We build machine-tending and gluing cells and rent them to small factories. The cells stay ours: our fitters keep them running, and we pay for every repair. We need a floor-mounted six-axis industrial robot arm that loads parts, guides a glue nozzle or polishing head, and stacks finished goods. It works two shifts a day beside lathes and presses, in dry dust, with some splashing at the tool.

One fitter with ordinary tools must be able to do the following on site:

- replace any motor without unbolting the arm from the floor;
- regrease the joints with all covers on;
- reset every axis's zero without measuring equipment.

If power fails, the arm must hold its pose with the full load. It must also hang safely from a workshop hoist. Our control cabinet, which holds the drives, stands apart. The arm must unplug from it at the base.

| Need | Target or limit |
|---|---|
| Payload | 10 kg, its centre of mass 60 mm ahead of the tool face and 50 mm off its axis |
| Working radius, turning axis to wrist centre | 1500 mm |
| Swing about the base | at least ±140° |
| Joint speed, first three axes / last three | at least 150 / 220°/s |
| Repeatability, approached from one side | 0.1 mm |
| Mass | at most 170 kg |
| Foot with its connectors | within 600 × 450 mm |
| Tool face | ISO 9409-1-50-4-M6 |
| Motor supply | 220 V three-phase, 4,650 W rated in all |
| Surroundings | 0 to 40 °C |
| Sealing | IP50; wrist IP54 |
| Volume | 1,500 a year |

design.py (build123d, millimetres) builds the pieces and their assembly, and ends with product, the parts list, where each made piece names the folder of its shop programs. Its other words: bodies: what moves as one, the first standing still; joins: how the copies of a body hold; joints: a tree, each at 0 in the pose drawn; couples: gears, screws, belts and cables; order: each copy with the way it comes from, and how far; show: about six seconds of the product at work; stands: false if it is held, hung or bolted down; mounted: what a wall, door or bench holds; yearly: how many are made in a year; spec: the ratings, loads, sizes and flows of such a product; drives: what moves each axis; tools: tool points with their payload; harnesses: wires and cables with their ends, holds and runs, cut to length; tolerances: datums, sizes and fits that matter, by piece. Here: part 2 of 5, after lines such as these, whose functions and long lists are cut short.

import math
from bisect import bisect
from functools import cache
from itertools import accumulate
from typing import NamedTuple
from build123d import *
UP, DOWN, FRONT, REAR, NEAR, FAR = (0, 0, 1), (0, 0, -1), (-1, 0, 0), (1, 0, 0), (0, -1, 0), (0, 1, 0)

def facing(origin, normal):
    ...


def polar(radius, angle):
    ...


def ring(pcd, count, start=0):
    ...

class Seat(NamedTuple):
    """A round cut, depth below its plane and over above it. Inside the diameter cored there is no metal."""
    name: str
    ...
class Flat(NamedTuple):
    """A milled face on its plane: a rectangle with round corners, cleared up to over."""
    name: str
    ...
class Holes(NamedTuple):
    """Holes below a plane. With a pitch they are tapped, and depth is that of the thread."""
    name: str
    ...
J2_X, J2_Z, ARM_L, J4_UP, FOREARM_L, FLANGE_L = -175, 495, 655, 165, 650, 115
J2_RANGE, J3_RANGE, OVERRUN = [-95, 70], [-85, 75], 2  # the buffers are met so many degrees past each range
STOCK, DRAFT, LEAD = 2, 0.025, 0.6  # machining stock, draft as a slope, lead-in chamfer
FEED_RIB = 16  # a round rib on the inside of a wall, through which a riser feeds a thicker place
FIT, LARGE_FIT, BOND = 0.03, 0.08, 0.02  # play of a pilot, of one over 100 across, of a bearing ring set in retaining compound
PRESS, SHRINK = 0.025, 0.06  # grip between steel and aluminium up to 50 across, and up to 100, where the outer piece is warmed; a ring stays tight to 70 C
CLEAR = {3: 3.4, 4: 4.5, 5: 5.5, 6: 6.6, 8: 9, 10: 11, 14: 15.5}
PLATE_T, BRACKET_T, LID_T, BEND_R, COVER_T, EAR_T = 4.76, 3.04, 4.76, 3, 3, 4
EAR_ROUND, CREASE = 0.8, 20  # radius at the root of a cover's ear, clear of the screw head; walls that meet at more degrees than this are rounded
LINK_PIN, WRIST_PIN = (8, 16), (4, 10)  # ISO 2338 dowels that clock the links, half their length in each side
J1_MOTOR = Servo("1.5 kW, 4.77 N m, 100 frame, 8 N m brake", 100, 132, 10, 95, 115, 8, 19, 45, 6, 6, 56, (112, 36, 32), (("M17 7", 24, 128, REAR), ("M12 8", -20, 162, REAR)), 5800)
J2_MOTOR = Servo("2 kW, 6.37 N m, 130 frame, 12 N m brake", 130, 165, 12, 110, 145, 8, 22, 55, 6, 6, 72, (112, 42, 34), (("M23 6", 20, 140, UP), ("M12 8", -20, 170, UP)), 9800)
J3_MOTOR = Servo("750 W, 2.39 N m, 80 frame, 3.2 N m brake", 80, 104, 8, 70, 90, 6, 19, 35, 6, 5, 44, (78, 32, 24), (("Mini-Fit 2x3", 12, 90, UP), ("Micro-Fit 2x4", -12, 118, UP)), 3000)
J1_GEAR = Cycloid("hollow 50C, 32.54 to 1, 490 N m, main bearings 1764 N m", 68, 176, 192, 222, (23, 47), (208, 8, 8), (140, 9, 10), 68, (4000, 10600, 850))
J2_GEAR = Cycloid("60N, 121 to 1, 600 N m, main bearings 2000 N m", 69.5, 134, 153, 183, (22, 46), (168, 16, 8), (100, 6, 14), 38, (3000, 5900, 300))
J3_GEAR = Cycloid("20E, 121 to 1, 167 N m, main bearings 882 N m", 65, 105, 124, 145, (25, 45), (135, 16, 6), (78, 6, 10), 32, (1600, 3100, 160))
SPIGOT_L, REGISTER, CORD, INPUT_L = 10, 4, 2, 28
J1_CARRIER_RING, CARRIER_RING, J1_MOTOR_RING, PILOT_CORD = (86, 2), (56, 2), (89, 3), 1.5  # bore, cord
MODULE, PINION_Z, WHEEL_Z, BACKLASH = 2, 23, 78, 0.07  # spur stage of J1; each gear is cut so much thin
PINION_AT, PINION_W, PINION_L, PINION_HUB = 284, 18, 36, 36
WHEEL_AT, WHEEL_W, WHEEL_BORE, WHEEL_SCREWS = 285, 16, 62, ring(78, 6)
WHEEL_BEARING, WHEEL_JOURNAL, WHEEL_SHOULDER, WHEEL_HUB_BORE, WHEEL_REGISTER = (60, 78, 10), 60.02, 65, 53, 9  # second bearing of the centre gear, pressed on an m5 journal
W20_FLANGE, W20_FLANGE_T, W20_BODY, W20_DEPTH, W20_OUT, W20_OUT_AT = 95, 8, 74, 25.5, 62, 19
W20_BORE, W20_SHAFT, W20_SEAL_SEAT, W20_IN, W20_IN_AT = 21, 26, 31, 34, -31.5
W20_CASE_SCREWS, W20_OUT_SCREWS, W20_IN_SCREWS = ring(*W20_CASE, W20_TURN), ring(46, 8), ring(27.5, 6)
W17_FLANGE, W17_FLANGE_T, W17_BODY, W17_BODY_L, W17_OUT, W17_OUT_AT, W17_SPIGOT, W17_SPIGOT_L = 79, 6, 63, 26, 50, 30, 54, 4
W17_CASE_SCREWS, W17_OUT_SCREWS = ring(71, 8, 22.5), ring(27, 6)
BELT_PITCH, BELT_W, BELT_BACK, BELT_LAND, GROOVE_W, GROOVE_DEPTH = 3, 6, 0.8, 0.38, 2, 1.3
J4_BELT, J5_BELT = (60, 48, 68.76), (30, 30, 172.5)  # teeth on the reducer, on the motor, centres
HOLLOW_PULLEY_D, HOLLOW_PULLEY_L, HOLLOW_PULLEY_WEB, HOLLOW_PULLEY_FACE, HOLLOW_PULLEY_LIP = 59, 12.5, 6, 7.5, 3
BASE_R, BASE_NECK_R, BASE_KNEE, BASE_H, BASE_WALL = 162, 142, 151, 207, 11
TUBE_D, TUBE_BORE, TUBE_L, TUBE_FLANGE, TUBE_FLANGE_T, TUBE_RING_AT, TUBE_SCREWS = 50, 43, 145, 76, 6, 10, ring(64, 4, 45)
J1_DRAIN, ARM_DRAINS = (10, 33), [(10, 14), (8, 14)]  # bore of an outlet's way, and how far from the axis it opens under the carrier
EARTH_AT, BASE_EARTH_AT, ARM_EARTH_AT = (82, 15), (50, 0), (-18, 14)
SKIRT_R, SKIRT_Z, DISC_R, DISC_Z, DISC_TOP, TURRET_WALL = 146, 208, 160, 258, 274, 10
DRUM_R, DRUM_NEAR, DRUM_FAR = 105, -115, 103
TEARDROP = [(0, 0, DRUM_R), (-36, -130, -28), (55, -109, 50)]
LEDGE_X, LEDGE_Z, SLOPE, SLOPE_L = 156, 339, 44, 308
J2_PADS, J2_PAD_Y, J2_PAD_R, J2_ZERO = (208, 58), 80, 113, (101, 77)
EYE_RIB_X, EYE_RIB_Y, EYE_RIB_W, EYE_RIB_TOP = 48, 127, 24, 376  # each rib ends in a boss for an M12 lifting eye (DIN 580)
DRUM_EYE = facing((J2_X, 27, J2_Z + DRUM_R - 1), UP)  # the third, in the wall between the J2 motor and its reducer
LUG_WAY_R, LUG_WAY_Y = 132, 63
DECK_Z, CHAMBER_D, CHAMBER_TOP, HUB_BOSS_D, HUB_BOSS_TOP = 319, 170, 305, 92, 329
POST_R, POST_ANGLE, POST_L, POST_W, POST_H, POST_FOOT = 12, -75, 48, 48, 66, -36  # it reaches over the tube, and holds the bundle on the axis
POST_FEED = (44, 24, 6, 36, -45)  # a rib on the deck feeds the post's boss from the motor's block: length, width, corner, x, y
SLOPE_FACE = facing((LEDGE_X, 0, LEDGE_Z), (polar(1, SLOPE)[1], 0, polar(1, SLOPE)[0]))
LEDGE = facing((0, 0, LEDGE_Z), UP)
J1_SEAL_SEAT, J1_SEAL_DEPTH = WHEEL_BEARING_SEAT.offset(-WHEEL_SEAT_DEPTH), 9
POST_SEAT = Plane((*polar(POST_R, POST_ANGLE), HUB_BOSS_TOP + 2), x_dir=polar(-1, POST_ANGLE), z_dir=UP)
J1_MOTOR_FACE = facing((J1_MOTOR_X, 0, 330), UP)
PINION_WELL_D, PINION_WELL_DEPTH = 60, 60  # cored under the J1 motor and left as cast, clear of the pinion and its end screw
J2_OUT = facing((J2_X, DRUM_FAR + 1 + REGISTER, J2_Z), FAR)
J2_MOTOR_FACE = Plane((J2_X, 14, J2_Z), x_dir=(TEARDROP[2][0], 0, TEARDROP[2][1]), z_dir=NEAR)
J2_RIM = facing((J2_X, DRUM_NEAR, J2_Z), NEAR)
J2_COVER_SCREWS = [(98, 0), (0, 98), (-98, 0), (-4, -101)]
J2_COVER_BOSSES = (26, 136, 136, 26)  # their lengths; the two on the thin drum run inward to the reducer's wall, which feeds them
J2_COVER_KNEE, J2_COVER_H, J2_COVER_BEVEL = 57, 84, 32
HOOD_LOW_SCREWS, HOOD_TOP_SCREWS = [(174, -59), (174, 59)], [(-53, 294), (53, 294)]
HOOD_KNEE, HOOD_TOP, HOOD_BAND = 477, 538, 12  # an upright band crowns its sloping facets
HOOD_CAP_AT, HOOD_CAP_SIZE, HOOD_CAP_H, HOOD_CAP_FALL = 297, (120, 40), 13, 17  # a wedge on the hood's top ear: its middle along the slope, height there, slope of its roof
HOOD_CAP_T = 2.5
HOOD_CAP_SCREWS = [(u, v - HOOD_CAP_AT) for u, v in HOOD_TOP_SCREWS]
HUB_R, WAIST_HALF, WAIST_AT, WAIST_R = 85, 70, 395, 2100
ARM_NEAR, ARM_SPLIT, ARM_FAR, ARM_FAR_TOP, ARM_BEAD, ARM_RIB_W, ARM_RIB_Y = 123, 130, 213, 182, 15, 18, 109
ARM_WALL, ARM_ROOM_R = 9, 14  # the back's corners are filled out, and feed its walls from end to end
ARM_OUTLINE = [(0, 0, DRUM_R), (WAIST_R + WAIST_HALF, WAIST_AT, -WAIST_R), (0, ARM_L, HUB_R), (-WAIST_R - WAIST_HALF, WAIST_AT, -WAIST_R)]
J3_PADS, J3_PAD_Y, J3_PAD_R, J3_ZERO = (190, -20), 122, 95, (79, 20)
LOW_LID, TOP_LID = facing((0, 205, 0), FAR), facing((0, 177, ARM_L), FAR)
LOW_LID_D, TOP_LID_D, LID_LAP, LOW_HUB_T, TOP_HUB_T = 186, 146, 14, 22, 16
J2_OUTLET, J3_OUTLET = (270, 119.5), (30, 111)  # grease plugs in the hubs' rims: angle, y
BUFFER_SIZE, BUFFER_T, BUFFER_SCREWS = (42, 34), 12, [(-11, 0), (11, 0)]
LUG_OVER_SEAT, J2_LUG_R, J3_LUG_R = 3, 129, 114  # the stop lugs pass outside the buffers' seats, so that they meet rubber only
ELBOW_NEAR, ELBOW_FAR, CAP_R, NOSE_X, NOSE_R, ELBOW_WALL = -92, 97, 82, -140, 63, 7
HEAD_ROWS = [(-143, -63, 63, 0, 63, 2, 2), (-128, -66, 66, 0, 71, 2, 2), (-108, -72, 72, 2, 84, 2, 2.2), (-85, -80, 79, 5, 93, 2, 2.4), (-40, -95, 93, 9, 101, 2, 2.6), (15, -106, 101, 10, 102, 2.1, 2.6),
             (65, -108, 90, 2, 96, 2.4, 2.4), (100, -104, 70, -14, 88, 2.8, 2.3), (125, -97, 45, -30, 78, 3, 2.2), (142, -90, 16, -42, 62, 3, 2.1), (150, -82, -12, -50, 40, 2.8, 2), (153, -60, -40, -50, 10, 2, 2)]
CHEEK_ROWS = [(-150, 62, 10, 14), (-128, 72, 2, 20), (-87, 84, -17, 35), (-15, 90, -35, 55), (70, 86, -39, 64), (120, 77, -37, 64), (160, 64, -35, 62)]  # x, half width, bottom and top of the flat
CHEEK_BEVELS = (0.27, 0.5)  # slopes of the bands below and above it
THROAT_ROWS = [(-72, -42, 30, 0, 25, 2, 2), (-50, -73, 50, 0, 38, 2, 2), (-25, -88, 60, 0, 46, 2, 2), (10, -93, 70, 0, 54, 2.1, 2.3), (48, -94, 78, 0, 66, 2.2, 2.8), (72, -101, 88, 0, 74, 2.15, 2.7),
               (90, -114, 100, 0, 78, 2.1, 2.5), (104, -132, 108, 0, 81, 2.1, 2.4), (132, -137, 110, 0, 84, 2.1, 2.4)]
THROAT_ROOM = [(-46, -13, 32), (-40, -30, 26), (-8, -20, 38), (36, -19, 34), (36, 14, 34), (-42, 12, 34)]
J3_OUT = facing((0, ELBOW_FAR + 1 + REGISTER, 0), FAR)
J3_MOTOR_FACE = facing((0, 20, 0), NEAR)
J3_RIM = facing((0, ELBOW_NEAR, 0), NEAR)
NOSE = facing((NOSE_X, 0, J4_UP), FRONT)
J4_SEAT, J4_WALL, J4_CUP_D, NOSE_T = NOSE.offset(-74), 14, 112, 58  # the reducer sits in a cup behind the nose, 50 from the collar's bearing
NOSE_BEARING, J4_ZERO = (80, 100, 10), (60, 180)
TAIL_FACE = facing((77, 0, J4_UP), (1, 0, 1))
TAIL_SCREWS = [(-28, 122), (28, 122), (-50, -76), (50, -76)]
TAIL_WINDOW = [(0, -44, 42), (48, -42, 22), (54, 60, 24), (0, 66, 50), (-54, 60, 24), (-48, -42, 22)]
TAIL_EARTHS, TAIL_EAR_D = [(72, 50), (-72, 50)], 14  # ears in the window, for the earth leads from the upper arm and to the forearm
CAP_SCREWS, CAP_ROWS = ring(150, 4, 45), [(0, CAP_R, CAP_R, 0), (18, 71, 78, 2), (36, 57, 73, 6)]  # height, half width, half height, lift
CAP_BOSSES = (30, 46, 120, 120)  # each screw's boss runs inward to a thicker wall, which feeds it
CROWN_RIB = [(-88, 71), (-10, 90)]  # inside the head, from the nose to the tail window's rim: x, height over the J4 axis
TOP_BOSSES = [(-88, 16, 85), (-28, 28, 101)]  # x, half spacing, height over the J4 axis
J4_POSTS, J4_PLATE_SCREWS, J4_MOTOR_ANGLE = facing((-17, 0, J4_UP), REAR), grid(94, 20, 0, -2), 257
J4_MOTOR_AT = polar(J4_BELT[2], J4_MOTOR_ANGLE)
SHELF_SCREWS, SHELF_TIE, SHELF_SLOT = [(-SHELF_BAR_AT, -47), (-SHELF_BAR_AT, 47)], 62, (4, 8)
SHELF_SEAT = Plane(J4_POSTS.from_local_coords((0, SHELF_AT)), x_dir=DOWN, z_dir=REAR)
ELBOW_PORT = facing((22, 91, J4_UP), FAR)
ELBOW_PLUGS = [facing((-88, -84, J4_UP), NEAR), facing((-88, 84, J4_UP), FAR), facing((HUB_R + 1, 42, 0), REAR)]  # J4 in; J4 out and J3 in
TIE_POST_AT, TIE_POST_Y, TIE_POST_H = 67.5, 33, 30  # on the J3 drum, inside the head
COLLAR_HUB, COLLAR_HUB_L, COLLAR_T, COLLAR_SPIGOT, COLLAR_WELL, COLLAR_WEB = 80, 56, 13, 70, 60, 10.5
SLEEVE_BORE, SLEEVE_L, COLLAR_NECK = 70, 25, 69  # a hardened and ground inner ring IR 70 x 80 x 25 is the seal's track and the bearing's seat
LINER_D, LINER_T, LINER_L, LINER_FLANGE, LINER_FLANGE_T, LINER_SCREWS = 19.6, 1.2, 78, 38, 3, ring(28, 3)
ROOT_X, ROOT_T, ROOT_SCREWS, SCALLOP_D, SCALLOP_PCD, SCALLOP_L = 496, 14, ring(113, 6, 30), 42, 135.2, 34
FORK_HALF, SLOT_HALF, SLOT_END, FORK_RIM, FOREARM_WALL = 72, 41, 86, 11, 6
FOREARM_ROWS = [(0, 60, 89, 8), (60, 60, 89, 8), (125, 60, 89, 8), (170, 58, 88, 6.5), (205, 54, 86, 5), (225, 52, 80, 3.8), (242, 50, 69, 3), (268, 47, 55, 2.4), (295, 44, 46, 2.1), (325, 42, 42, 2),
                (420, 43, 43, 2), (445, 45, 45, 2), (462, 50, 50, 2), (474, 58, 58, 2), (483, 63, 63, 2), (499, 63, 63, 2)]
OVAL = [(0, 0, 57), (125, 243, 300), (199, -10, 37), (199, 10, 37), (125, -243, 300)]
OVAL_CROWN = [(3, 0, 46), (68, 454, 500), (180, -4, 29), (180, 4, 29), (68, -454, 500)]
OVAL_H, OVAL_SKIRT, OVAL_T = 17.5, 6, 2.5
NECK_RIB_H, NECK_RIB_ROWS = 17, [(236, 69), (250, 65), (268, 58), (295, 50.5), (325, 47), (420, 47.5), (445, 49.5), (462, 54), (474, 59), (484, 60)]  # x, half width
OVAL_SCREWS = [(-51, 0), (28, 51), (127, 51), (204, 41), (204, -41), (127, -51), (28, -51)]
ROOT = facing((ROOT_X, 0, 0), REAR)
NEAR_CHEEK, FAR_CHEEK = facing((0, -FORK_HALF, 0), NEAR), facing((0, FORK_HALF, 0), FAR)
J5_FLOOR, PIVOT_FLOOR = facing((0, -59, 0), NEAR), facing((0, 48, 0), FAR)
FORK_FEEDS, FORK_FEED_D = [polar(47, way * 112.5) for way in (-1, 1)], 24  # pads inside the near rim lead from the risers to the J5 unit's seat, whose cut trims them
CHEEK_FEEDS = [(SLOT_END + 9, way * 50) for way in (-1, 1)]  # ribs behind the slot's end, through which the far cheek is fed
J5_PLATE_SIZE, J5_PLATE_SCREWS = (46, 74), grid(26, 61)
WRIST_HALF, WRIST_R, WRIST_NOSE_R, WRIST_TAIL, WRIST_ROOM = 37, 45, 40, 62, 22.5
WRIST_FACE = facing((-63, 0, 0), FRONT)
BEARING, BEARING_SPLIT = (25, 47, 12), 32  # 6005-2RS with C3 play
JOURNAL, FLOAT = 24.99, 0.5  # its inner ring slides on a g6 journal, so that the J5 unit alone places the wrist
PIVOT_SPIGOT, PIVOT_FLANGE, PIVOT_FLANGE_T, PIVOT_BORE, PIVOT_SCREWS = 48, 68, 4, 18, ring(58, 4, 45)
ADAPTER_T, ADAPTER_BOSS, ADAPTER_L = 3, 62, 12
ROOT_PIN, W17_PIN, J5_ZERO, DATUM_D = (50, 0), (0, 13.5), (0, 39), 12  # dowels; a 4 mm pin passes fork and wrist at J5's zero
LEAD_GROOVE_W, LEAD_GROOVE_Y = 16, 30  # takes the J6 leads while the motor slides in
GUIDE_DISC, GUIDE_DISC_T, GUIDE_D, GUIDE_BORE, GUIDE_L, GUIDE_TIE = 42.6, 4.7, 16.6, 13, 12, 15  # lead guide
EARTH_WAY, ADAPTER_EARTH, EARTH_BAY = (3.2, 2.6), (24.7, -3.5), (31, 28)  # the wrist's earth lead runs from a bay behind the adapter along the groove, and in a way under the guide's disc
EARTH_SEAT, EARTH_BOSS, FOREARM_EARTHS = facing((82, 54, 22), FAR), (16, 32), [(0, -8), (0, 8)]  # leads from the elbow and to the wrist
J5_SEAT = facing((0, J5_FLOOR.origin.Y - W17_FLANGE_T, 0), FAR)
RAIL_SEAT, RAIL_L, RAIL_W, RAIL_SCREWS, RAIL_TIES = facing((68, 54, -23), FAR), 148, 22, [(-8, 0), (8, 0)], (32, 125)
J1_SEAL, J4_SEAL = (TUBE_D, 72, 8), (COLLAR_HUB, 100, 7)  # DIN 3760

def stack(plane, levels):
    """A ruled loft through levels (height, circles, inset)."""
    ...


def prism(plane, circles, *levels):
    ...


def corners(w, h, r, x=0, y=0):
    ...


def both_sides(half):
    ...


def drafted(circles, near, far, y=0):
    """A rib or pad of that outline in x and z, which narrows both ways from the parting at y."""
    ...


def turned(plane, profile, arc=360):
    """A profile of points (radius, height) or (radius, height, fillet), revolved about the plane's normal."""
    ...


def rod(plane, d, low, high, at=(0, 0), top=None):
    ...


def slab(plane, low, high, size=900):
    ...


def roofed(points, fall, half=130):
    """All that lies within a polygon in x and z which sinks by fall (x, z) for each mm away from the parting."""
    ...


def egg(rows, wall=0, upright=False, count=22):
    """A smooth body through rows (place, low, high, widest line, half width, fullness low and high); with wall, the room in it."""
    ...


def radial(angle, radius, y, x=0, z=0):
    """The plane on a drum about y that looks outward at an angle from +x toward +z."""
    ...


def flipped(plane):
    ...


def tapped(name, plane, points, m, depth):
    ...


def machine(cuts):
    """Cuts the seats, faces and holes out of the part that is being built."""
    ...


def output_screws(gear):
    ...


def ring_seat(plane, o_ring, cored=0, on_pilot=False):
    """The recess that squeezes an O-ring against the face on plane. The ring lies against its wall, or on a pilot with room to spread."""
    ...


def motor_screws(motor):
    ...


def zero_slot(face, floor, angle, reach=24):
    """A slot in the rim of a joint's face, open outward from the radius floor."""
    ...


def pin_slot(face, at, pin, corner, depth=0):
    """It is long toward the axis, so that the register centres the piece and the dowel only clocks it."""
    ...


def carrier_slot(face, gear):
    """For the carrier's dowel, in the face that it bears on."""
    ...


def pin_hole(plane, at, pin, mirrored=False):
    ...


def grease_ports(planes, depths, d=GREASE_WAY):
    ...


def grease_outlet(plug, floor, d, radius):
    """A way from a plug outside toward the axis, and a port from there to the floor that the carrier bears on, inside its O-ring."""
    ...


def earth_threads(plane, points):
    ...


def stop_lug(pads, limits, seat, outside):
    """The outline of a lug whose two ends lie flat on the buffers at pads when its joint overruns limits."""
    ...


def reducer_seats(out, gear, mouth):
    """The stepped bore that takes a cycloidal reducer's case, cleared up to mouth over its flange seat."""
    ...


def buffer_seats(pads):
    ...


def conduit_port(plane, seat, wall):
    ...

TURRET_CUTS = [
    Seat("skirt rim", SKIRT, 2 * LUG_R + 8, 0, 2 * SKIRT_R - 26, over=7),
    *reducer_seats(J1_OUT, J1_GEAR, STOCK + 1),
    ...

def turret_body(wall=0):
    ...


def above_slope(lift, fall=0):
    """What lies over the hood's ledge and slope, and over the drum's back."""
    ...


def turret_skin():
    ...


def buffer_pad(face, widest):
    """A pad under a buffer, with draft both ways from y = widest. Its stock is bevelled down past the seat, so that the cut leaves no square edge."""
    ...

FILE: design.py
TURRET_WINDOW = [(20, 0, 48), *both_sides([(-12, 64, 12), (144, 50, 12)])[:2], (110, 0, 48), *both_sides([(-12, 64, 12), (144, 50, 12)])[2:]]


def reducer_room(out, gear, motor, face):
    """The cored room for a reducer, with stock, from the motor's face out past the rim."""
    seat, floor, back = -gear.flange_at[1] + STOCK, -gear.length - 2 + STOCK, out.to_local_coords(face.origin).Z - 8
    flange, body, pilot = gear.flange / 2 + 1 - STOCK, gear.body / 2 - STOCK, motor.pilot / 2 - STOCK
    return turned(out, [(0, back), (pilot, back), (pilot, floor), (body, floor), (body, seat), (flange, seat), (flange, -4), (flange - 1, 30), (0, 30)])


@cache
def turret_room():
    drum, seat = facing((J2_X, 0, J2_Z), FAR), BASE_H - REGISTER + J1_GEAR.flange_at[1] - STOCK
    bore, skirt = J1_GEAR.body / 2 - STOCK, SKIRT_R - TURRET_WALL
    seal, seal_top = J1_SEAL[1] / 2 - STOCK, J1_SEAL_SEAT.origin.Z + J1_SEAL_DEPTH - STOCK
    with BuildPart() as room:
        add(turret_body(TURRET_WALL))
        add(above_slope(-19), mode=Mode.SUBTRACT)
        add(turned(Plane.XY, [(0, 250), (220, 250), (220, 280), (116, 280), (112, 288), (98, 288), (95, DECK_Z, 8), (0, DECK_Z)]), mode=Mode.SUBTRACT)
        add(prism(flipped(drum), TEARDROP, (-22, 7), (-DRUM_NEAR, 8), (30 - DRUM_NEAR, 9)) - slab(Plane.XY.offset(J2_Z), -200, -80) .intersect(slab(drum, -20, 50)))
        add(prism(Plane.XY, TURRET_WINDOW, (DECK_Z + 6, 0), (540, 0)) - slab(SLOPE_FACE, 30, 300))
        add(prism(J1_MOTOR_FACE, corners(160, 220, 12, 28), (-60, 0), (-1, 0)), mode=Mode.SUBTRACT)
        add(prism(J1_MOTOR_FACE, corners(100, 100, 10), (-5, 0), (STOCK, 0)), mode=Mode.SUBTRACT)
        add([rod(Plane.XY, HUB_BOSS_D, DECK_Z - 2, HUB_BOSS_TOP - 0.5), prism(POST_SEAT, corners(26, 30, 7, POST_FOOT), (-14, 0), (STOCK, 0))], mode=Mode.SUBTRACT)
        add(prism(Plane.XY, corners(*POST_FEED), (DECK_Z - 1, 0), (HUB_BOSS_TOP - 2, 0)), mode=Mode.SUBTRACT)
        add(turned(drum, [(0, 19), (DRUM_R - 2, 19, 10), (DRUM_R - 2, LUG_WAY_Y - 9, 6), (LUG_WAY_R + 9, LUG_WAY_Y - 9, 8), (LUG_WAY_R + 9, 120), (0, 120)]), mode=Mode.SUBTRACT)
        add(prism(J2_MOTOR_FACE, corners(129, 129, 24.5), (-6, 0), (STOCK, 0)), mode=Mode.SUBTRACT)
        add([rod(DRUM_EYE, EYE_RIB_W, -36, 0), *[rod(J2_RIM, 15, -length, STOCK, at) for at, length in zip(J2_COVER_SCREWS, J2_COVER_BOSSES)]], mode=Mode.SUBTRACT)
        add(reducer_room(J2_OUT, J2_GEAR, J2_MOTOR, J2_MOTOR_FACE))
        add(turned(Plane.XY, [(0, 160), (skirt, 180), (skirt, DISC_Z - 3, 6), (117, DISC_Z - 3, 4), (109, seat), (bore, seat), (bore, 271), (CHAMBER_D / 2, 271), (CHAMBER_D / 2, CHAMBER_TOP, 3),
                              (seal, CHAMBER_TOP), (seal, seal_top), (TUBE_D / 2 + 3, seal_top), (TUBE_D / 2 + 3, HUB_BOSS_TOP + 12), (0, HUB_BOSS_TOP + 12)]))
        add(rod(J1_MOTOR_FACE, PINION_WELL_D, -PINION_WELL_DEPTH, 6))
    return room.part


def make_turret():
    with BuildPart() as turret:
        add(turret_skin())
        add(turret_room(), mode=Mode.SUBTRACT)
        machine(TURRET_CUTS)
    return turret.part


# ---------------------------------------------------------------- upper arm
LOW_HUB, TOP_HUB = facing((0, DRUM_FAR + 1, 0), NEAR), facing((0, ELBOW_FAR + 1, ARM_L), NEAR)
ARM_ENDS = [(LOW_HUB, DRUM_R, LOW_HUB_T, J2_GEAR, LOW_LID, LOW_LID_D), (TOP_HUB, HUB_R, TOP_HUB_T, J3_GEAR, TOP_LID, TOP_LID_D)]
J3_PAD_FACES = [radial(angle, J3_PAD_R, J3_PAD_Y, 0, ARM_L) for angle in J3_PADS]


def lid_screws(d):
    return ring(d - LID_LAP, 6)


def hub_cuts(hub, r, thick, gear, lid, lid_d):
    pcd, _, m = gear.output_screws
    return [Seat("hub face", hub, 2 * r + 2, 0, gear.output - 8, over=STOCK + 1),
            Seat("carrier register", hub, gear.output, REGISTER, 0, LEAD, STOCK + 1),
            ring_seat(hub.offset(-REGISTER), CARRIER_RING),
            Holes("carrier screws", hub.offset(-REGISTER), output_screws(gear), CLEAR[m], thick + 3),
            carrier_slot(hub.offset(-REGISTER), gear),
            Seat("lid seat", lid, lid_d + 1, 0, lid_d - 2 * LID_LAP - 4, over=22),
            Seat("screw seat", flipped(hub).offset(REGISTER + thick), pcd + 2 * m + 3, 0, over=STOCK + 1),
            tapped("lid screws", lid, lid_screws(lid_d), 4, 9)]


LOW_FLOOR, TOP_FLOOR = [flipped(hub).offset(REGISTER + thick) for hub, _, thick, *_ in ARM_ENDS]
ARM_PLUGS = [radial(J2_OUTLET[0], DRUM_R, J2_OUTLET[1]), radial(J3_OUTLET[0], HUB_R, J3_OUTLET[1], 0, ARM_L)]
ARM_CUTS = [*[cut for end in ARM_ENDS for cut in hub_cuts(*end)], *buffer_seats(J3_PAD_FACES),
            *[cut for plug, hub, drain in zip(ARM_PLUGS, (LOW_HUB, TOP_HUB), ARM_DRAINS) for cut in grease_outlet(plug, hub.offset(-REGISTER), *drain)],
            tapped("earth screw", LOW_FLOOR, [ARM_EARTH_AT], 5, 11.5), earth_threads(TOP_FLOOR, [ARM_EARTH_AT]),
            zero_slot(LOW_HUB, *J2_ZERO, 12), zero_slot(TOP_HUB, *J3_ZERO, 12)]


def arm_body(wall, start):
    with BuildPart() as body:
        add(prism(facing((0, 0, 0), NEAR), ARM_OUTLINE, (-start, wall), (-ARM_FAR - 5, wall + 1.8)))
        with BuildSketch(Plane.YZ):
            with BuildLine():
                back = ThreePointArc((ARM_FAR - 5 - wall, -120), (ARM_FAR - wall, 200), (ARM_FAR_TOP - wall, 750))
                Polyline(back @ 1, (100, 750), (100, -120), back @ 0)
            make_face()
        extrude(amount=120, both=True, mode=Mode.INTERSECT)
        fillet(body.faces().sort_by(Axis.Y)[-1].edges(), ARM_ROOM_R if wall else 6)
    return body.part


@cache
def arm_skin():
    side = facing((0, 0, 0), NEAR)
    with BuildPart() as skin:
        add(prism(side, ARM_OUTLINE, (-ARM_SPLIT, 0), (-ARM_NEAR - 3, 1), (-ARM_NEAR, 4)))
        with BuildPart(mode=Mode.SUBTRACT):  # sunk panels on both sides of the rib
            add(prism(side, ARM_OUTLINE, (1 - ARM_SPLIT, ARM_BEAD + 8), (1 - ARM_NEAR, ARM_BEAD - 1)))
            add([rod(hub, 2 * r + 24, hub.origin.Y - ARM_SPLIT, hub.origin.Y - ARM_NEAR + 2, top=2 * r + 2) for hub, r, *_ in ARM_ENDS], mode=Mode.SUBTRACT)
        add(arm_body(0, ARM_SPLIT))
        add(prism(side, [(0, 80, ARM_RIB_W / 2), (0, ARM_L - 65, ARM_RIB_W / 2)], (-ARM_SPLIT - 1, -6), (-ARM_NEAR, -1), (-ARM_RIB_Y - 3, 1), (-ARM_RIB_Y, 4)))
        for hub, r, _, gear, *_ in ARM_ENDS:
            add(rod(hub, 2 * r - 0.6, hub.origin.Y - ARM_SPLIT - 1, STOCK, top=2 * r - 2))
            add(rod(hub, gear.output - 6, STOCK - REGISTER, STOCK, top=gear.output - 4), mode=Mode.SUBTRACT)
        add([buffer_pad(pad, ARM_SPLIT) for pad in J3_PAD_FACES])
        lug = stop_lug(J2_PADS, J2_RANGE, J2_PAD_R, J2_LUG_R)
        add(drafted(lug, ARM_SPLIT - LUG_WAY_Y - 3, 0, ARM_SPLIT))  # stop lug and its web
        (x, z, _), (u, w, _) = lug[1], lug[3]
        add(drafted([(0.7 * x, 0.7 * z, 9), (x, z, 5), (0, 0, J2_LUG_R + 2), (u, w, 5), (0.7 * u, 0.7 * w, 9)], 22, 14, ARM_SPLIT))
    return skin.part


@cache
def arm_room():
    with BuildPart() as room:
        add(arm_body(ARM_WALL, ARM_SPLIT + ARM_WALL - 1))
        for hub, r, thick, gear, lid, lid_d in ARM_ENDS:
            floor, mouth = hub.origin.Y + REGISTER + thick + STOCK - lid.origin.Y, lid_d / 2 - LID_LAP
            pocket = (lid_d + 1) / 2 - STOCK  # the lid's pocket is cored, and two ribs feed its ring from the hub
            add(rod(lid, 2 * r - 6, -13, 30), mode=Mode.SUBTRACT)
            add([rod(lid, FEED_RIB, floor, 0, at) for at in ring(2 * r - FEED_RIB - ARM_WALL, 2)], mode=Mode.SUBTRACT)
            add(turned(lid, [(0, floor), (mouth + 3, floor, 5), (mouth, -14), (mouth, STOCK), (pocket, STOCK, 3), (pocket - 1.5, 50), (0, 50)]))
    return room.part


def make_upper_arm():
    with BuildPart() as arm:
        add(arm_skin())
        add(arm_room(), mode=Mode.SUBTRACT)
        machine(ARM_CUTS)
    return arm.part


# ---------------------------------------------------------------- elbow
J3_TIE_POST = radial(TIE_POST_AT, HUB_R - 3, TIE_POST_Y)
NOSE_SEAT_DEPTH = J4_SEAL[2] + NOSE_BEARING[2] + 2
ELBOW_CUTS = [
    Seat("drum rim", J3_OUT.offset(-1 - REGISTER), 2 * HUB_R + 3, 0, J3_GEAR.flange - 6, over=STOCK + 1),
    *reducer_seats(J3_OUT, J3_GEAR, 41),
    Seat("motor pilot", J3_OUT.offset(-J3_GEAR.length - 2), J3_MOTOR.pilot, 18, J3_MOTOR.pilot - 6),
    ring_seat(J3_MOTOR_FACE, (J3_MOTOR.pilot, PILOT_CORD), J3_MOTOR.pilot - 6, True),
    tapped("motor screws", J3_MOTOR_FACE, motor_screws(J3_MOTOR), 6, 9.5),
    *conduit_port(ELBOW_PORT, 46, 12),
    Seat("cap rim", J3_RIM, 2 * CAP_R + 6, 0, 2 * CAP_R - 34, over=STOCK + 1),
    Seat("motor seat", J3_MOTOR_FACE, J3_MOTOR.corners + 1, 0, J3_MOTOR.pilot - 6, over=STOCK + 1),
    tapped("cap screws", J3_RIM, CAP_SCREWS, 4, 10),
    Seat("nose face", NOSE, 2 * NOSE_R + 10, 0, J4_SEAL[1] - 10, over=4),
    Seat("bearing and seal seat", NOSE, NOSE_BEARING[1] - SHRINK, NOSE_SEAT_DEPTH, W20_FLANGE - 4, LEAD),
    zero_slot(NOSE, *J4_ZERO, 14),
    zero_slot(J3_OUT.offset(-1 - REGISTER), J3_ZERO[0], -J3_ZERO[1], 12),
    Seat("flange seat", J4_SEAT, W20_FLANGE + 1, 0, W20_BODY - 6, over=J4_SEAT.origin.X - NOSE_X - NOSE_SEAT_DEPTH + 1),
    Seat("reducer pilot", J4_SEAT, W20_BODY, J4_WALL + 1, W20_BODY - 6),  # the unit's own chamfer leads it in
    tapped("case screws", J4_SEAT, W20_CASE_SCREWS, 3, 9.5),
    *[Flat("motor plate post", J4_POSTS, (way * 47, 9), (20, 68), 9.6, STOCK + 1) for way in (-1, 1)],
    tapped("motor plate screws", J4_POSTS, J4_PLATE_SCREWS, 4, 10),
    tapped("shelf screws", SHELF_SEAT, SHELF_SCREWS, 4, 10.5),
    tapped("tie post", J3_TIE_POST, [(0, 0)], 4, 8),
    Flat("cover face", TAIL_FACE, (0, 18), (200, 270), 26, 6),
    tapped("cover screws", TAIL_FACE, TAIL_SCREWS, 4, 9.5),
    earth_threads(TAIL_FACE, TAIL_EARTHS),
    *[tapped("equipment holes", facing((x, 0, J4_UP + h), UP), [(0, -y), (0, y)], 6, 7) for x, y, h in TOP_BOSSES],
    *grease_ports(ELBOW_PLUGS, (38, 38, 26)),
]


@cache
def head(wall=0):
    """The egg round the J4 drive, with its two flat cheeks and their bevels."""
    below, above = CHEEK_BEVELS
    with BuildPart() as body:
        add(Pos(0, 0, J4_UP) * egg(HEAD_ROWS, wall))
        for x, half, low, high in CHEEK_ROWS:
            y, top = half - wall, high - wall * above / 2
            side = [(y - 90 * below, low - 90), (y, low), (y, top), (y - 70 * above, top + 70)]
            with BuildSketch(facing((x, 0, J4_UP), REAR)):
                Polygon(*side, *[(-u, v) for u, v in side[::-1]], align=None)
        loft(mode=Mode.INTERSECT)
    return body.part


@cache
def elbow_skin():
    tail = [TAIL_FACE.from_local_coords(p) for p in ((0, -200, 4), (0, 200, 4), (0, 200, 150), (0, -200, 150))]
    with BuildPart() as skin:
        add(egg(THROAT_ROWS, upright=True, count=12))
        add(turned(facing((0, 0, 0), FAR).rotated((0, -90, 0)), [(0, 0), (HUB_R + 1, 0), (CAP_R + 0.5, ELBOW_FAR + STOCK), (0, ELBOW_FAR + STOCK)]))
        split(bisect_by=Plane.XZ, keep=Keep.BOTTOM)
        fillet([e for e in skin.edges().filter_by(GeomType.BSPLINE) if (e @ 0.5).Y > 1 and (e @ 0.5).Z < 100], 12)
        mirror(about=Plane.XZ)
        add(slab(J3_RIM, STOCK, 20), mode=Mode.SUBTRACT)
        add(drafted(stop_lug(J3_PADS[::-1], J3_RANGE, J3_PAD_R, J3_LUG_R), 0, J3_PAD_Y + BUFFER_SIZE[0] / 2 - 60, 60))  # stop lug
        add(head())
        add(roofed([(p.X, p.Z) for p in tail], (0, 0.03)), mode=Mode.SUBTRACT)
        add(roofed([(NOSE_X - 2.8, 60), (NOSE_X - 2.8, 260), (-200, 260), (-200, 60)], (-0.02, 0)), mode=Mode.SUBTRACT)
        for x, y, h in TOP_BOSSES:
            add(prism(facing((x, 0, J4_UP + h), UP), [(0, -y, 8), (1, 0, 8), (0, y, 8), (-1, 0, 8)], (-18, -1), (-1, 0), (0, 1)))
        add(drafted([(x, J4_UP + h - 9, 6) for x, _, h in TOP_BOSSES], 6, 6))
        add(rod(ELBOW_PORT, 42, -10, STOCK, top=38))
    return skin.part

@cache
def elbow_room():
    flange, bore, drum = W20_FLANGE / 2 + 0.5 - STOCK, W20_BODY / 2 - STOCK, CAP_R - ELBOW_WALL
    with BuildPart() as room:
        add(head(ELBOW_WALL))
        add(prism(Plane.XY, THROAT_ROOM, (30, 0), (150, 0)))
        add(prism(J4_POSTS, corners(49, 65, 4, *J4_MOTOR_AT), (70, 0), (89, 0)))  # under the J4 motor's brake
        add([slab(NOSE, -NOSE_T, 100), rod(J4_SEAT, J4_CUP_D, -J4_WALL, 30)], mode=Mode.SUBTRACT)
        add(slab(TAIL_FACE, -13, 200), mode=Mode.SUBTRACT)
        add(turned(J3_RIM, [(0, -122), (drum + 3, -122), (drum + 4, ELBOW_NEAR), (drum + 0.5, 0), (drum - 1, 30), (0, 30)]))
        add(turned(facing((0, 0, 0), FAR), [(0, 26), (HUB_R - 3, 26, 4), (HUB_R - 3, 100), (0, 100)]), mode=Mode.SUBTRACT)
        add(rod(J3_MOTOR_FACE, J3_GEAR.flange + 4, -7, STOCK, top=J3_GEAR.flange - 5), mode=Mode.SUBTRACT)
        add([rod(ELBOW_PORT, 38, -12, 0), *[rod(plug, 26, -36, 0) for plug in ELBOW_PLUGS[:2]], *[rod(J3_RIM, FEED_RIB, -length, STOCK, at) for at, length in zip(CAP_SCREWS, CAP_BOSSES)]], mode=Mode.SUBTRACT)
        start, end = (Vector(x, 0, J4_UP + h) for x, h in CROWN_RIB)
        add(rod(facing(start, tuple(end - start)), FEED_RIB, 0, (end - start).length), mode=Mode.SUBTRACT)
        add([prism(J4_POSTS, corners(16, 62, 7.5, way * 47, 9), (-72, 0), (STOCK, 0)) for way in (-1, 1)], mode=Mode.SUBTRACT)
        add(reducer_room(J3_OUT, J3_GEAR, J3_MOTOR, J3_MOTOR_FACE))
        add(turned(J4_SEAT, [(0, -J4_WALL - 4), (bore, -J4_WALL - 4), (bore, STOCK), (flange, STOCK), (flange, 105), (0, 120)]))
        ears = [prism(TAIL_FACE, [(u, v, TAIL_EAR_D / 2), (u + math.copysign(TAIL_EAR_D, u), v, TAIL_EAR_D)], (-13, 0), (STOCK, 0)) for u, v in TAIL_EARTHS]
        add(prism(TAIL_FACE, TAIL_WINDOW, (-16, 0), (8, 0)) - ears)
    return room.part


def make_elbow_housing():
    with BuildPart() as elbow:
        add(elbow_skin())
        add(elbow_room(), mode=Mode.SUBTRACT)
        machine(ELBOW_CUTS)
    return elbow.part


# ---------------------------------------------------------------- forearm
FOREARM_CUTS = [
    *[Flat("cover face", cheek, (90, 0), (320, 134), 26, STOCK + 1) for cheek in (NEAR_CHEEK, FAR_CHEEK)],
    Seat("flange seat", J5_FLOOR, W17_FLANGE + 3, 0, over=FORK_HALF + J5_FLOOR.origin.Y + STOCK + 1),
    Seat("reducer bore", J5_FLOOR, W17_BODY, 21, W17_BODY - 6, LEAD),
    Flat("motor plate seat", J5_FLOOR, (J5_BELT[2], 0), (54, 77), 9.6, 14),
    Seat("pivot seat", PIVOT_FLOOR, PIVOT_FLANGE + 3, 0, PIVOT_SPIGOT - 6, over=STOCK + 1),
    Seat("pivot bore", PIVOT_FLOOR, PIVOT_SPIGOT, 10, PIVOT_SPIGOT - 6, LEAD),
    Flat("rail seat", RAIL_SEAT, (0, 0), (38, 32), 10, STOCK + 1),
    Flat("earth seat", EARTH_SEAT, (0, 0), (26, 38), 10, STOCK + 1),
    Seat("root face", ROOT, 2 * NOSE_R + 6, 0, COLLAR_SPIGOT - 8, over=STOCK + 1),
    Seat("root bore", ROOT, COLLAR_SPIGOT, 6, COLLAR_SPIGOT - 6, LEAD),
    tapped("case screws", J5_FLOOR, W17_CASE_SCREWS, 4, 12),
    tapped("motor plate screws", J5_FLOOR, [(J5_BELT[2] + x, y) for x, y in J5_PLATE_SCREWS], 4, 10),
    tapped("pivot screws", PIVOT_FLOOR, PIVOT_SCREWS, 4, 10),
    tapped("rail screws", RAIL_SEAT, RAIL_SCREWS, 4, 9),
    earth_threads(EARTH_SEAT, FOREARM_EARTHS),
    *[tapped("cover screws", cheek, OVAL_SCREWS, 4, 10) for cheek in (NEAR_CHEEK, FAR_CHEEK)],
    Holes("root screws", ROOT, ROOT_SCREWS, CLEAR[5], ROOT_T + 1),
    pin_slot(ROOT, ROOT_PIN, WRIST_PIN, 1.7),
    Holes("zero pin hole", PIVOT_FLOOR.offset(STOCK), [J5_ZERO], WRIST_PIN[0], 10, reamed=True),
]
FOREARM_EGG = [(x, -h, h, 0, w, n, n) for x, h, w, n in FOREARM_ROWS]


@cache
def forearm_skin():
    _, high, wide, full = FOREARM_ROWS[0]
    with BuildPart() as skin:
        add(egg([(-high - 4, *FOREARM_EGG[0][1:]), *FOREARM_EGG], count=44))
        add([slab(cheek, STOCK, 40, 1200) for cheek in (NEAR_CHEEK, FAR_CHEEK)], mode=Mode.SUBTRACT)
        nose = OVAL[0][2]
        add(turned(Plane((0, 0, 0), x_dir=DOWN, z_dir=FAR), [(nose + 0.3, -80), (high + 1.5, 0), (nose + 0.3, 80), (110, 80), (110, -80)], 180), mode=Mode.SUBTRACT)
        add(egg([(x, -NECK_RIB_H, NECK_RIB_H, 0, w, 2, 2) for x, w in NECK_RIB_ROWS], count=18))  # ribs along the neck, which follow its flare at both ends
        add(prism(facing((0, 0, 0), NEAR), corners(200, 90, 6, 368), (-7, 5), (-2.5, 0.5), (0, 0), (2.5, 0.5), (7, 5)))
        add(roofed([(ROOT_X + 2.9, -80), (ROOT_X + 2.9, 80), (520, 80), (520, -80)], (0.02, 0)), mode=Mode.SUBTRACT)
    return skin.part


def fork_slot():
    return prism(Plane.XY, corners(SLOT_END + 90, 2 * SLOT_HALF, 5, (SLOT_END - 90) / 2), (-80, 0), (80, 0))


@cache
def forearm_room():
    with BuildPart() as room:
        add(egg(FOREARM_EGG[1:-4], FOREARM_WALL, count=26))
        with Locations((SLOT_END + FOREARM_WALL, J5_FLOOR.origin.Y + 8, 0)):
            Box(400, 112, 140, align=(Align.MIN, Align.MIN, Align.CENTER), mode=Mode.INTERSECT)
        add([rod(NEAR_CHEEK, FEED_RIB, -2 * FORK_HALF, 0, at) for at in CHEEK_FEEDS], mode=Mode.SUBTRACT)
        add(turned(ROOT, [(0, -56), (37.5, -56), (COLLAR_SPIGOT / 2 - STOCK, -14), (COLLAR_SPIGOT / 2 - STOCK, 45), (0, 58)]))
        add(prism(J5_FLOOR, OVAL, (STOCK, FORK_RIM), (40, FORK_RIM + 1)))
        add(prism(PIVOT_FLOOR, OVAL, (STOCK, FORK_RIM), (50, FORK_RIM + 1.2)))
        add(prism(J5_FLOOR, corners(62, 48, 5, J5_BELT[2] - 5), (-14, 0), (5, 0)))
        add(rod(J5_FLOOR, W17_BODY - 2 * STOCK, -24, 5))
        add(rod(PIVOT_FLOOR, PIVOT_SPIGOT - 2 * STOCK, -12, 5))
        add(prism(J5_FLOOR, corners(34, 72, 8, 64), (-12, 1), (5, 0)))
        add([prism(seat, corners(*size, 6), (-6, 0), (STOCK, 0)) for seat, size in ((RAIL_SEAT, (32, RAIL_W)), (EARTH_SEAT, EARTH_BOSS))], mode=Mode.SUBTRACT)
        add([rod(NEAR_CHEEK, FORK_FEED_D, -20, STOCK, at) for at in FORK_FEEDS], mode=Mode.SUBTRACT)
    return room.part


def flutes():  # for the root screws, as round as a slot cutter
    return [rod(ROOT, SCALLOP_D, -ROOT_T - SCALLOP_L, -ROOT_T, at) for at in ring(SCALLOP_PCD, 6, 30)]


def make_forearm():
    with BuildPart() as forearm:
        add(forearm_skin())
        add(fork_slot(), mode=Mode.SUBTRACT)
        add(forearm_room(), mode=Mode.SUBTRACT)
        add(flutes(), mode=Mode.SUBTRACT)
        machine(FOREARM_CUTS)
    return forearm.part


# ---------------------------------------------------------------- wrist body
WRIST_NEAR, WRIST_FAR = facing((0, -WRIST_HALF, 0), NEAR), facing((0, WRIST_HALF, 0), FAR)
J5_OUT = J5_SEAT.offset(W17_OUT_AT)
WRIST_WEB = 7.5
WRIST_CUTS = [
    *[Flat("side face", side, (-10, 0), (130, 104), 26, 4) for side in (WRIST_NEAR, WRIST_FAR)],
    Seat("output register", WRIST_NEAR, W17_OUT, WRIST_HALF + J5_OUT.origin.Y, 0, LEAD),
    Holes("output screws", flipped(J5_OUT), W17_OUT_SCREWS, CLEAR[5], 13),
    Seat("bearing seat", WRIST_FAR, BEARING[1] - PRESS, BEARING[2], 38, LEAD),
    Seat("screw seat", J5_OUT.offset(WRIST_WEB), 38, 0, over=6),
    Seat("guide seat", WRIST_FAR.offset(-BEARING[2]), GUIDE_DISC + 0.4, 6, 38),
    Holes("datum hole", flipped(J5_OUT), [(0, 0)], DATUM_D, 13, reamed=True),
    pin_hole(flipped(J5_OUT), W17_PIN, WRIST_PIN, True)._replace(depth=13),
    Holes("zero pin hole", WRIST_FAR, [J5_ZERO], WRIST_PIN[0], 6, reamed=True),
    Seat("nose face", WRIST_FACE, 2 * WRIST_NOSE_R + 8, 0, 40, over=4),
    Seat("adapter bore", WRIST_FACE, ADAPTER_BOSS, ADAPTER_L - ADAPTER_T + 1, 40, LEAD),
    tapped("case screws", WRIST_FACE, W17_CASE_SCREWS, 4, 13),
]


@cache
def wrist_skin():
    with BuildPart() as skin:
        add(turned(facing((0, 0, 0), FAR), [(0, -WRIST_HALF - STOCK), (WRIST_R - 1, -WRIST_HALF - STOCK), (WRIST_R, 0), (WRIST_R - 1, WRIST_HALF + STOCK), (0, WRIST_HALF + STOCK)]))
        add(turned(WRIST_FACE, [(0, 4), (WRIST_NOSE_R, 4), (WRIST_NOSE_R, -18, 30), (WRIST_NOSE_R - 3, -60), (0, -60)]))
        add(prism(facing((0, 0, 0), NEAR), corners(WRIST_TAIL, 60, 12, WRIST_TAIL / 2), (-29, 4), (-25, 0.7), (0, 0), (25, 0.7), (29, 4)))
        add(roofed([(WRIST_FACE.origin.X - 2.8, -60), (WRIST_FACE.origin.X - 2.8, 60), (-90, 60), (-90, -60)], (-DRAFT, 0)), mode=Mode.SUBTRACT)
    return skin.part


@cache
def wrist_room():
    with BuildPart() as room:
        add(prism(WRIST_FACE, corners(2 * WRIST_ROOM, 2 * WRIST_ROOM + 2, 6), (WRIST_FACE.origin.X - WRIST_TAIL + 8, 0), (-4, 0)))
        add(turned(WRIST_FACE, [(0, -8), (ADAPTER_BOSS / 2 - STOCK, -8), (ADAPTER_BOSS / 2 - STOCK, 30), (0, 42)]))
        add(rod(WRIST_FAR, 39.5, -20, 25, top=37.5))
        add(prism(WRIST_FACE, corners(14, LEAD_GROOVE_W, 3, LEAD_GROOVE_Y - 7), (WRIST_FACE.origin.X + 6, 0), (8, 0)))
        add(prism(WRIST_FACE, corners(14, EARTH_BAY[0], 3, LEAD_GROOVE_Y - 8.5), (-EARTH_BAY[1], 0), (8, 0)))
    return room.part


def make_wrist_body():
    with BuildPart() as wrist:
        add(wrist_skin())
        add(wrist_room(), mode=Mode.SUBTRACT)
        machine(WRIST_CUTS)
    return wrist.part


# ---------------------------------------------------------------- moulded covers: each form gives the outside, or with wall the room in it
def notches(plane, points, ways, width, wall, height, reach=30, draft=0.02):
    """Open pockets that take the screw heads down to the cover's ears."""
    r = width / 2 + wall
    return [prism(plane, [(x, y, r), (x + polar(reach, way)[0], y + polar(reach, way)[1], r)], (-2 if wall else EAR_T, 0), (height, -height * draft)) for (x, y), way in zip(points, ways)]


def creases(body, hollow, rims=()):
    """The sharp edges of a body, hollow or standing out, but for those that lie in one of the planes rims."""
    sides, found = {}, []
    for face in body.faces():
        for edge in face.edges():
            sides.setdefault(edge, []).append(face.normal_at(edge @ 0.5))
    for edge, normals in sides.items():
        middle, first, second = edge @ 0.5, normals[0], normals[-1]
        if first.get_angle(second) > CREASE and all(abs(rim.to_local_coords(middle).Z) > 0.01 for rim in rims):
            if body.is_inside(middle + 0.1 * (first - second).normalized()) == hollow:
                found.append(edge)
    return found


def round_corners(form, wall, rims=(Plane.XY,)):
    """Rounds a cover's inside corners: those of its room with half the wall, or outside the roots of its ears."""
    fillet(creases(form.solid(), not wall, rims), wall / 2 or EAR_ROUND)


def cover(form, wall, holes):
    with BuildPart() as shell:
        add(form(0))
        add(form(wall), mode=Mode.SUBTRACT)
        add(holes, mode=Mode.SUBTRACT)
    return shell.part


def ear_holes(points, m, plane=Plane.XY):
    return [rod(plane, CLEAR[m] + 0.3, -1, EAR_T, at) for at in points]


@cache
def shoulder_form(wall):
    with BuildPart() as form:
        add(prism(Plane.XY, TEARDROP, (0, wall), (J2_COVER_KNEE - 0.45 * wall, 1.5 + wall), (J2_COVER_H - wall, J2_COVER_BEVEL + 0.4 * wall)))
        add(notches(Plane.XY, J2_COVER_SCREWS, (0, 90, 180, 250), 10.5, wall, J2_COVER_H), mode=Mode.SUBTRACT)
        round_corners(form, wall)
    return form.part


def make_shoulder_cover():
    return cover(shoulder_form, COVER_T, ear_holes(J2_COVER_SCREWS, 5))


@cache
def cap_form(wall):
    with BuildPart() as form:
        for h, wide, high, lift in CAP_ROWS:
            with BuildSketch(Plane.XY.offset(min(h, CAP_ROWS[-1][0] - wall))):
                with Locations((0, lift)):
                    Ellipse(high - wall, wide - wall * (0.5 if h == CAP_ROWS[-1][0] else 1.15), rotation=90)
        loft()
        add(notches(Plane.XY, CAP_SCREWS, (45, 135, 225, 315), 11, wall, 40), mode=Mode.SUBTRACT)
        round_corners(form, wall)
    return form.part


def make_elbow_cap():
    return cover(cap_form, COVER_T, ear_holes(CAP_SCREWS, 4))


@cache
def tail_form(wall):
    with BuildPart() as form:
        add(TAIL_FACE.location.inverse() * head(wall))
        split(bisect_by=Plane.XY)
        add(notches(Plane.XY, TAIL_SCREWS, (100, 80, 220, 320), 10, wall, 70), mode=Mode.SUBTRACT)
        round_corners(form, wall)
    return form.part


def make_elbow_cover():
    return cover(tail_form, COVER_T, ear_holes(TAIL_SCREWS, 4))


@cache
def oval_form(wall):
    with BuildPart() as form:
        add(stack(Plane.XY, [(0, OVAL, wall), (OVAL_SKIRT - 0.5 * wall, OVAL, wall + 0.3), (OVAL_H - wall, OVAL_CROWN, 0.35 * wall)]))
        add(notches(Plane.XY, OVAL_SCREWS, (180, 90, 90, 70, 290, 270, 270), 9.5, wall, OVAL_H + 1), mode=Mode.SUBTRACT)
        round_corners(form, wall)
    return form.part


def make_wrist_cover():
    return cover(oval_form, OVAL_T, ear_holes(OVAL_SCREWS, 4))


@cache
def hood_form(wall):
    across = lambda half: half + [(-u, v, r) for u, v, r in half[::-1]]
    lower, upper = both_sides([(-8, 62, 16), (85, 56, 16), (154, 46, 16)]), both_sides([(-14, 35, 16), (92, 32, 16), (132, 14, 16)])
    foot = both_sides([(-8.6, 62.6, 18), (85, 56.6, 18), (154.6, 46.5, 18)])
    knee = [(HOOD_KNEE - 1.5, lower, wall), (HOOD_KNEE + 1.5, lower, wall + 0.9)] if wall else [(HOOD_KNEE, lower, 0)]  # eased inside
    tower = stack(Plane.XY, [(LEDGE_Z - 5, foot, wall), *knee, (HOOD_TOP - HOOD_BAND - 0.3 * wall, upper, wall - 0.5),
                             (HOOD_TOP - 3 - 0.5 * wall, upper, wall), (HOOD_TOP - wall, upper, 4 + 0.4 * wall)])
    with BuildPart() as form:
        add(stack(SLOPE_FACE, [(-1, across([(60, -40, 12), (85, 270, 12)]), 1.3 * wall), (44 - wall, across([(42, 34, 12), (26, 216, 12)]), 0.5 * wall)]))
        if not wall:
            add([tower, stack(SLOPE_FACE, [(0, corners(122, 62, 10, 0, 287), 0), (EAR_T, corners(120, 64, 10, 0, 285), 0)])])
        split(bisect_by=SLOPE_FACE)
        split(bisect_by=LEDGE)
        add(notches(LEDGE, HOOD_LOW_SCREWS, (320, 40), 11.6, wall, 90, draft=0.01), mode=Mode.SUBTRACT)
        round_corners(form, wall, (SLOPE_FACE, LEDGE))
        if wall:
            crown = [edge for edge in creases(tower, False) if edge.center().Z > HOOD_TOP - HOOD_BAND / 2]
            add(tower.fillet(wall / 2, crown).split(SLOPE_FACE).split(LEDGE))
    return form.part


def make_motor_hood():
    return cover(hood_form, COVER_T, ear_holes(HOOD_LOW_SCREWS, 5, LEDGE) + ear_holes(HOOD_TOP_SCREWS, 5, SLOPE_FACE))


@cache
def hood_cap_form(wall):
    with BuildPart() as form:
        add(prism(Plane.XY, corners(*HOOD_CAP_SIZE, 10), (0, wall), (2 * HOOD_CAP_H, wall + 2)))
        split(bisect_by=Plane.XY.offset(HOOD_CAP_H).rotated((-HOOD_CAP_FALL, 0, 0)).offset(-wall), keep=Keep.BOTTOM)
        add(notches(Plane.XY, HOOD_CAP_SCREWS, (180, 0), 11, wall, 2 * HOOD_CAP_H), mode=Mode.SUBTRACT)
        round_corners(form, wall)
    return form.part


def make_hood_cap():
    return cover(hood_cap_form, HOOD_CAP_T, ear_holes(HOOD_CAP_SCREWS, 5))


# ---------------------------------------------------------------- turned pieces, each along z
TOP_SIDE, UNDERSIDE = facing((0, 0, 0), UP), facing((0, 0, 0), DOWN)


def tube_profile():
    bore, r, flange, root = TUBE_BORE / 2, (TUBE_D - FIT) / 2, TUBE_FLANGE / 2, TUBE_D / 2 - 0.8 * CORD
    return [(bore + 2, -TUBE_FLANGE_T), (flange - LEAD, -TUBE_FLANGE_T), (flange, LEAD - TUBE_FLANGE_T), (flange, 0), (r, 0), (r, TUBE_RING_AT - 1.5), (root, TUBE_RING_AT - 1.5), (root, TUBE_RING_AT + 1.5),
            (r, TUBE_RING_AT + 1.5), (r, TUBE_L - 3), (r - 1, TUBE_L), (bore + 1.5, TUBE_L), (bore, TUBE_L - 3), (bore, 4 - TUBE_FLANGE_T)]


TUBE_CUTS = [Holes("flange screws", UNDERSIDE.offset(TUBE_FLANGE_T), TUBE_SCREWS, CLEAR[5], TUBE_FLANGE_T + 0.5)]


def make_cable_tube():
    with BuildPart() as tube:
        add(turned(Plane.XY, tube_profile()))
        machine(TUBE_CUTS)
    return tube.part


def tooth_gaps(teeth, width):
    """The gaps of an involute spur gear of 20 degrees, with a tooth on +x."""
    pitch = MODULE * teeth / 2
    base, root, tip = pitch * math.cos(math.radians(20)), pitch - 1.25 * MODULE, pitch + 1.1 * MODULE
    involute = lambda r: math.tan(a := math.acos(min(base / r, 1))) - a
    half = lambda r: math.degrees((math.pi * MODULE / 2 + BACKLASH) / (2 * pitch) + involute(r) - involute(pitch))
    radii = [max(base, root) + (tip - max(base, root)) * k / 5 for k in range(6)]
    with BuildPart() as gap:
        with BuildSketch(Plane.XY.offset(-1)):
            with BuildLine():
                low, high = [Spline([polar(r, way * half(r)) for r in radii]) for way in (-1, 1)]
                Line(low @ 1, high @ 1)
                Polyline(low @ 0, *([polar(root, -half(root)), polar(root, half(root))] if root < base else []), high @ 0)
            make_face()
        extrude(amount=width + 1.5, dir=UP)
    return [Rot(0, 0, (k + 0.5) * 360 / teeth) * gap.part for k in range(teeth)]


def keyway(motor, low, high):  # DIN 6885
    return Pos(0, -motor.key / 2, low) * Solid.make_box(motor.shaft / 2 + 0.47 * motor.key, motor.key, high - low)


def shaft_key(motor, low, high):
    return Pos(0, 0.01 - motor.key / 2, low) * Solid.make_box(motor.shaft / 2 + 0.4 * motor.key, motor.key - 0.02, high - low)


def pinion_profile():
    bore, tip, hub = J1_MOTOR.shaft / 2, MODULE * (PINION_Z + 2) / 2, PINION_HUB / 2
    return [(bore + LEAD, 0), (tip - LEAD, 0), (tip, LEAD), (tip, PINION_W), (hub, PINION_W), (hub, PINION_L - 1), (hub - 1, PINION_L), (bore + LEAD, PINION_L), (bore, PINION_L - LEAD), (bore, LEAD)]


def make_pinion():
    with BuildPart() as pinion:
        add(turned(Plane.XY, pinion_profile()))
        add(tooth_gaps(PINION_Z, PINION_W), mode=Mode.SUBTRACT)
        add(keyway(J1_MOTOR, 0, PINION_L), mode=Mode.SUBTRACT)
    return pinion.part


def wheel_profile():
    bore, tip, hub_bore, journal = WHEEL_BORE / 2, MODULE * (WHEEL_Z + 2) / 2, WHEEL_HUB_BORE / 2, WHEEL_JOURNAL / 2
    shoulder = CHAMBER_TOP - WHEEL_AT
    end = shoulder + WHEEL_BEARING[2]
    return [(bore + LEAD, 0), (tip, 0), (tip, WHEEL_W), (WHEEL_SHOULDER / 2 + 1, WHEEL_W), (WHEEL_SHOULDER / 2, WHEEL_W + 1), (WHEEL_SHOULDER / 2, shoulder), (journal, shoulder), (journal, end - 1), (journal - LEAD, end),
            (hub_bore, end), (hub_bore, WHEEL_REGISTER), (bore, WHEEL_REGISTER), (bore, LEAD)]


WHEEL_CUTS = [Holes("screw holes", TOP_SIDE.offset(WHEEL_W), WHEEL_SCREWS, CLEAR[5], WHEEL_W + 0.5), *[Seat("counterbore", facing((*at, WHEEL_W), UP), 10, 6) for at in WHEEL_SCREWS]]


def make_centre_gear():
    with BuildPart() as wheel:
        add(turned(Plane.XY, wheel_profile()))
        machine(WHEEL_CUTS)
        add(tooth_gaps(WHEEL_Z, WHEEL_W), mode=Mode.SUBTRACT)
    return wheel.part


def collar_profile():
    hub, neck, face, spigot, bore = (SLEEVE_BORE + SHRINK) / 2, COLLAR_NECK / 2, COLLAR_HUB_L + COLLAR_T, (COLLAR_SPIGOT - FIT) / 2, LINER_D / 2
    relief, journal = W20_SHAFT / 2 + 0.75, COLLAR_HUB_L - SLEEVE_L
    return [(relief, 0), (neck - 1, 0), (neck, 1), (neck, journal - 3), (hub, journal), (hub, COLLAR_HUB_L), (NOSE_R - LEAD, COLLAR_HUB_L), (NOSE_R, COLLAR_HUB_L + LEAD), (NOSE_R, face - LEAD), (NOSE_R - LEAD, face),
            (spigot, face), (spigot, face + REGISTER - LEAD), (spigot - LEAD, face + REGISTER), (COLLAR_WELL / 2, face + REGISTER), (COLLAR_WELL / 2, COLLAR_WEB), (bore + LEAD, COLLAR_WEB), (bore, COLLAR_WEB - LEAD), (bore, 2), (relief, 2)]


COLLAR_CUTS = [tapped("forearm screws", TOP_SIDE.offset(COLLAR_HUB_L + COLLAR_T), ROOT_SCREWS, 5, COLLAR_T + 2), Holes("output screws", TOP_SIDE.offset(COLLAR_WEB), W20_OUT_SCREWS, CLEAR[4], COLLAR_WEB + 0.5),
               tapped("liner screws", TOP_SIDE.offset(COLLAR_WEB), LINER_SCREWS, 3, 6), pin_hole(TOP_SIDE.offset(COLLAR_HUB_L + COLLAR_T), ROOT_PIN, WRIST_PIN), zero_slot(UNDERSIDE.offset(-COLLAR_HUB_L), *J4_ZERO, 10)]


def make_collar():
    with BuildPart() as collar:
        add(turned(Plane.XY, collar_profile()))
        machine(COLLAR_CUTS)
    return collar.part


def liner_form(wall):
    r, tip = LINER_D / 2 - 0.05, LINER_D / 2 - 0.75
    if wall:
        return turned(Plane.XY, [(0, 0), (r + 0.5, 0), (r - wall, LINER_FLANGE_T, 3), (tip - wall, LINER_L), (0, LINER_L)])
    return turned(Plane.XY, [(0, 0), (LINER_FLANGE / 2, 0), (LINER_FLANGE / 2, LINER_FLANGE_T), (r, LINER_FLANGE_T), (tip, LINER_L), (0, LINER_L)])


def liner_holes():
    return [rod(Plane.XY, CLEAR[3], 0, LINER_FLANGE_T, at) for at in LINER_SCREWS]


def make_cable_liner():
    return cover(liner_form, LINER_T, liner_holes())


def land_radius(teeth):
    return teeth * BELT_PITCH / (2 * math.pi) - BELT_LAND


def belt_grooves(teeth, low, high):
    r = land_radius(teeth) - GROOVE_DEPTH + GROOVE_W / 2
    groove = prism(Plane.XY, [(r, 0, GROOVE_W / 2), (r + 2, 0, GROOVE_W / 2)], (low, 0), (high, 0))
    return [Rot(0, 0, 360 * k / teeth) * groove for k in range(teeth)]


def hollow_pulley_profile():
    rim, land, register, bore, step = HOLLOW_PULLEY_D / 2, land_radius(J4_BELT[0]), (W20_IN + FIT) / 2, W20_BORE / 2, HOLLOW_PULLEY_L - HOLLOW_PULLEY_FACE
    return [(register + LEAD, -HOLLOW_PULLEY_LIP), (rim, -HOLLOW_PULLEY_LIP), (rim, step), (land, step), (land, HOLLOW_PULLEY_L), (register + 1, HOLLOW_PULLEY_L), (register + 1, HOLLOW_PULLEY_WEB),
            (bore, HOLLOW_PULLEY_WEB), (bore, 0), (register, 0), (register, LEAD - HOLLOW_PULLEY_LIP)]


HOLLOW_PULLEY_CUTS = [Holes("screw holes", TOP_SIDE.offset(HOLLOW_PULLEY_WEB), W20_IN_SCREWS, CLEAR[3], HOLLOW_PULLEY_WEB + 0.5)]


def make_hollow_pulley():
    with BuildPart() as pulley:
        add(turned(Plane.XY, hollow_pulley_profile()))
        machine(HOLLOW_PULLEY_CUTS)
        add(belt_grooves(J4_BELT[0], HOLLOW_PULLEY_L - HOLLOW_PULLEY_FACE, HOLLOW_PULLEY_L), mode=Mode.SUBTRACT)
    return pulley.part


def pivot_profile():
    bore, flange, spigot, journal, shoulder = PIVOT_BORE / 2, PIVOT_FLANGE / 2, (PIVOT_SPIGOT - FIT) / 2, JOURNAL / 2, PIVOT_FLOOR.origin.Y - WRIST_HALF - FLOAT
    end = shoulder + FLOAT + BEARING[2]
    return [(bore + 6, -PIVOT_FLANGE_T), (flange, -PIVOT_FLANGE_T), (flange, 0), (spigot, 0), (spigot, shoulder - 3 - LEAD), (spigot - LEAD, shoulder - 3), (journal + 2.5, shoulder - 3), (journal + 2.5, shoulder), (journal, shoulder),
            (journal, end - 1), (journal - LEAD, end), (bore + 1, end), (bore, end - 1), (bore, 4)]


PIVOT_CUTS = [Holes("screw holes", UNDERSIDE.offset(PIVOT_FLANGE_T), PIVOT_SCREWS, CLEAR[4], PIVOT_FLANGE_T + 0.5)]


def make_wrist_pivot():
    with BuildPart() as pivot:
        add(turned(Plane.XY, pivot_profile()))
        machine(PIVOT_CUTS)
    return pivot.part
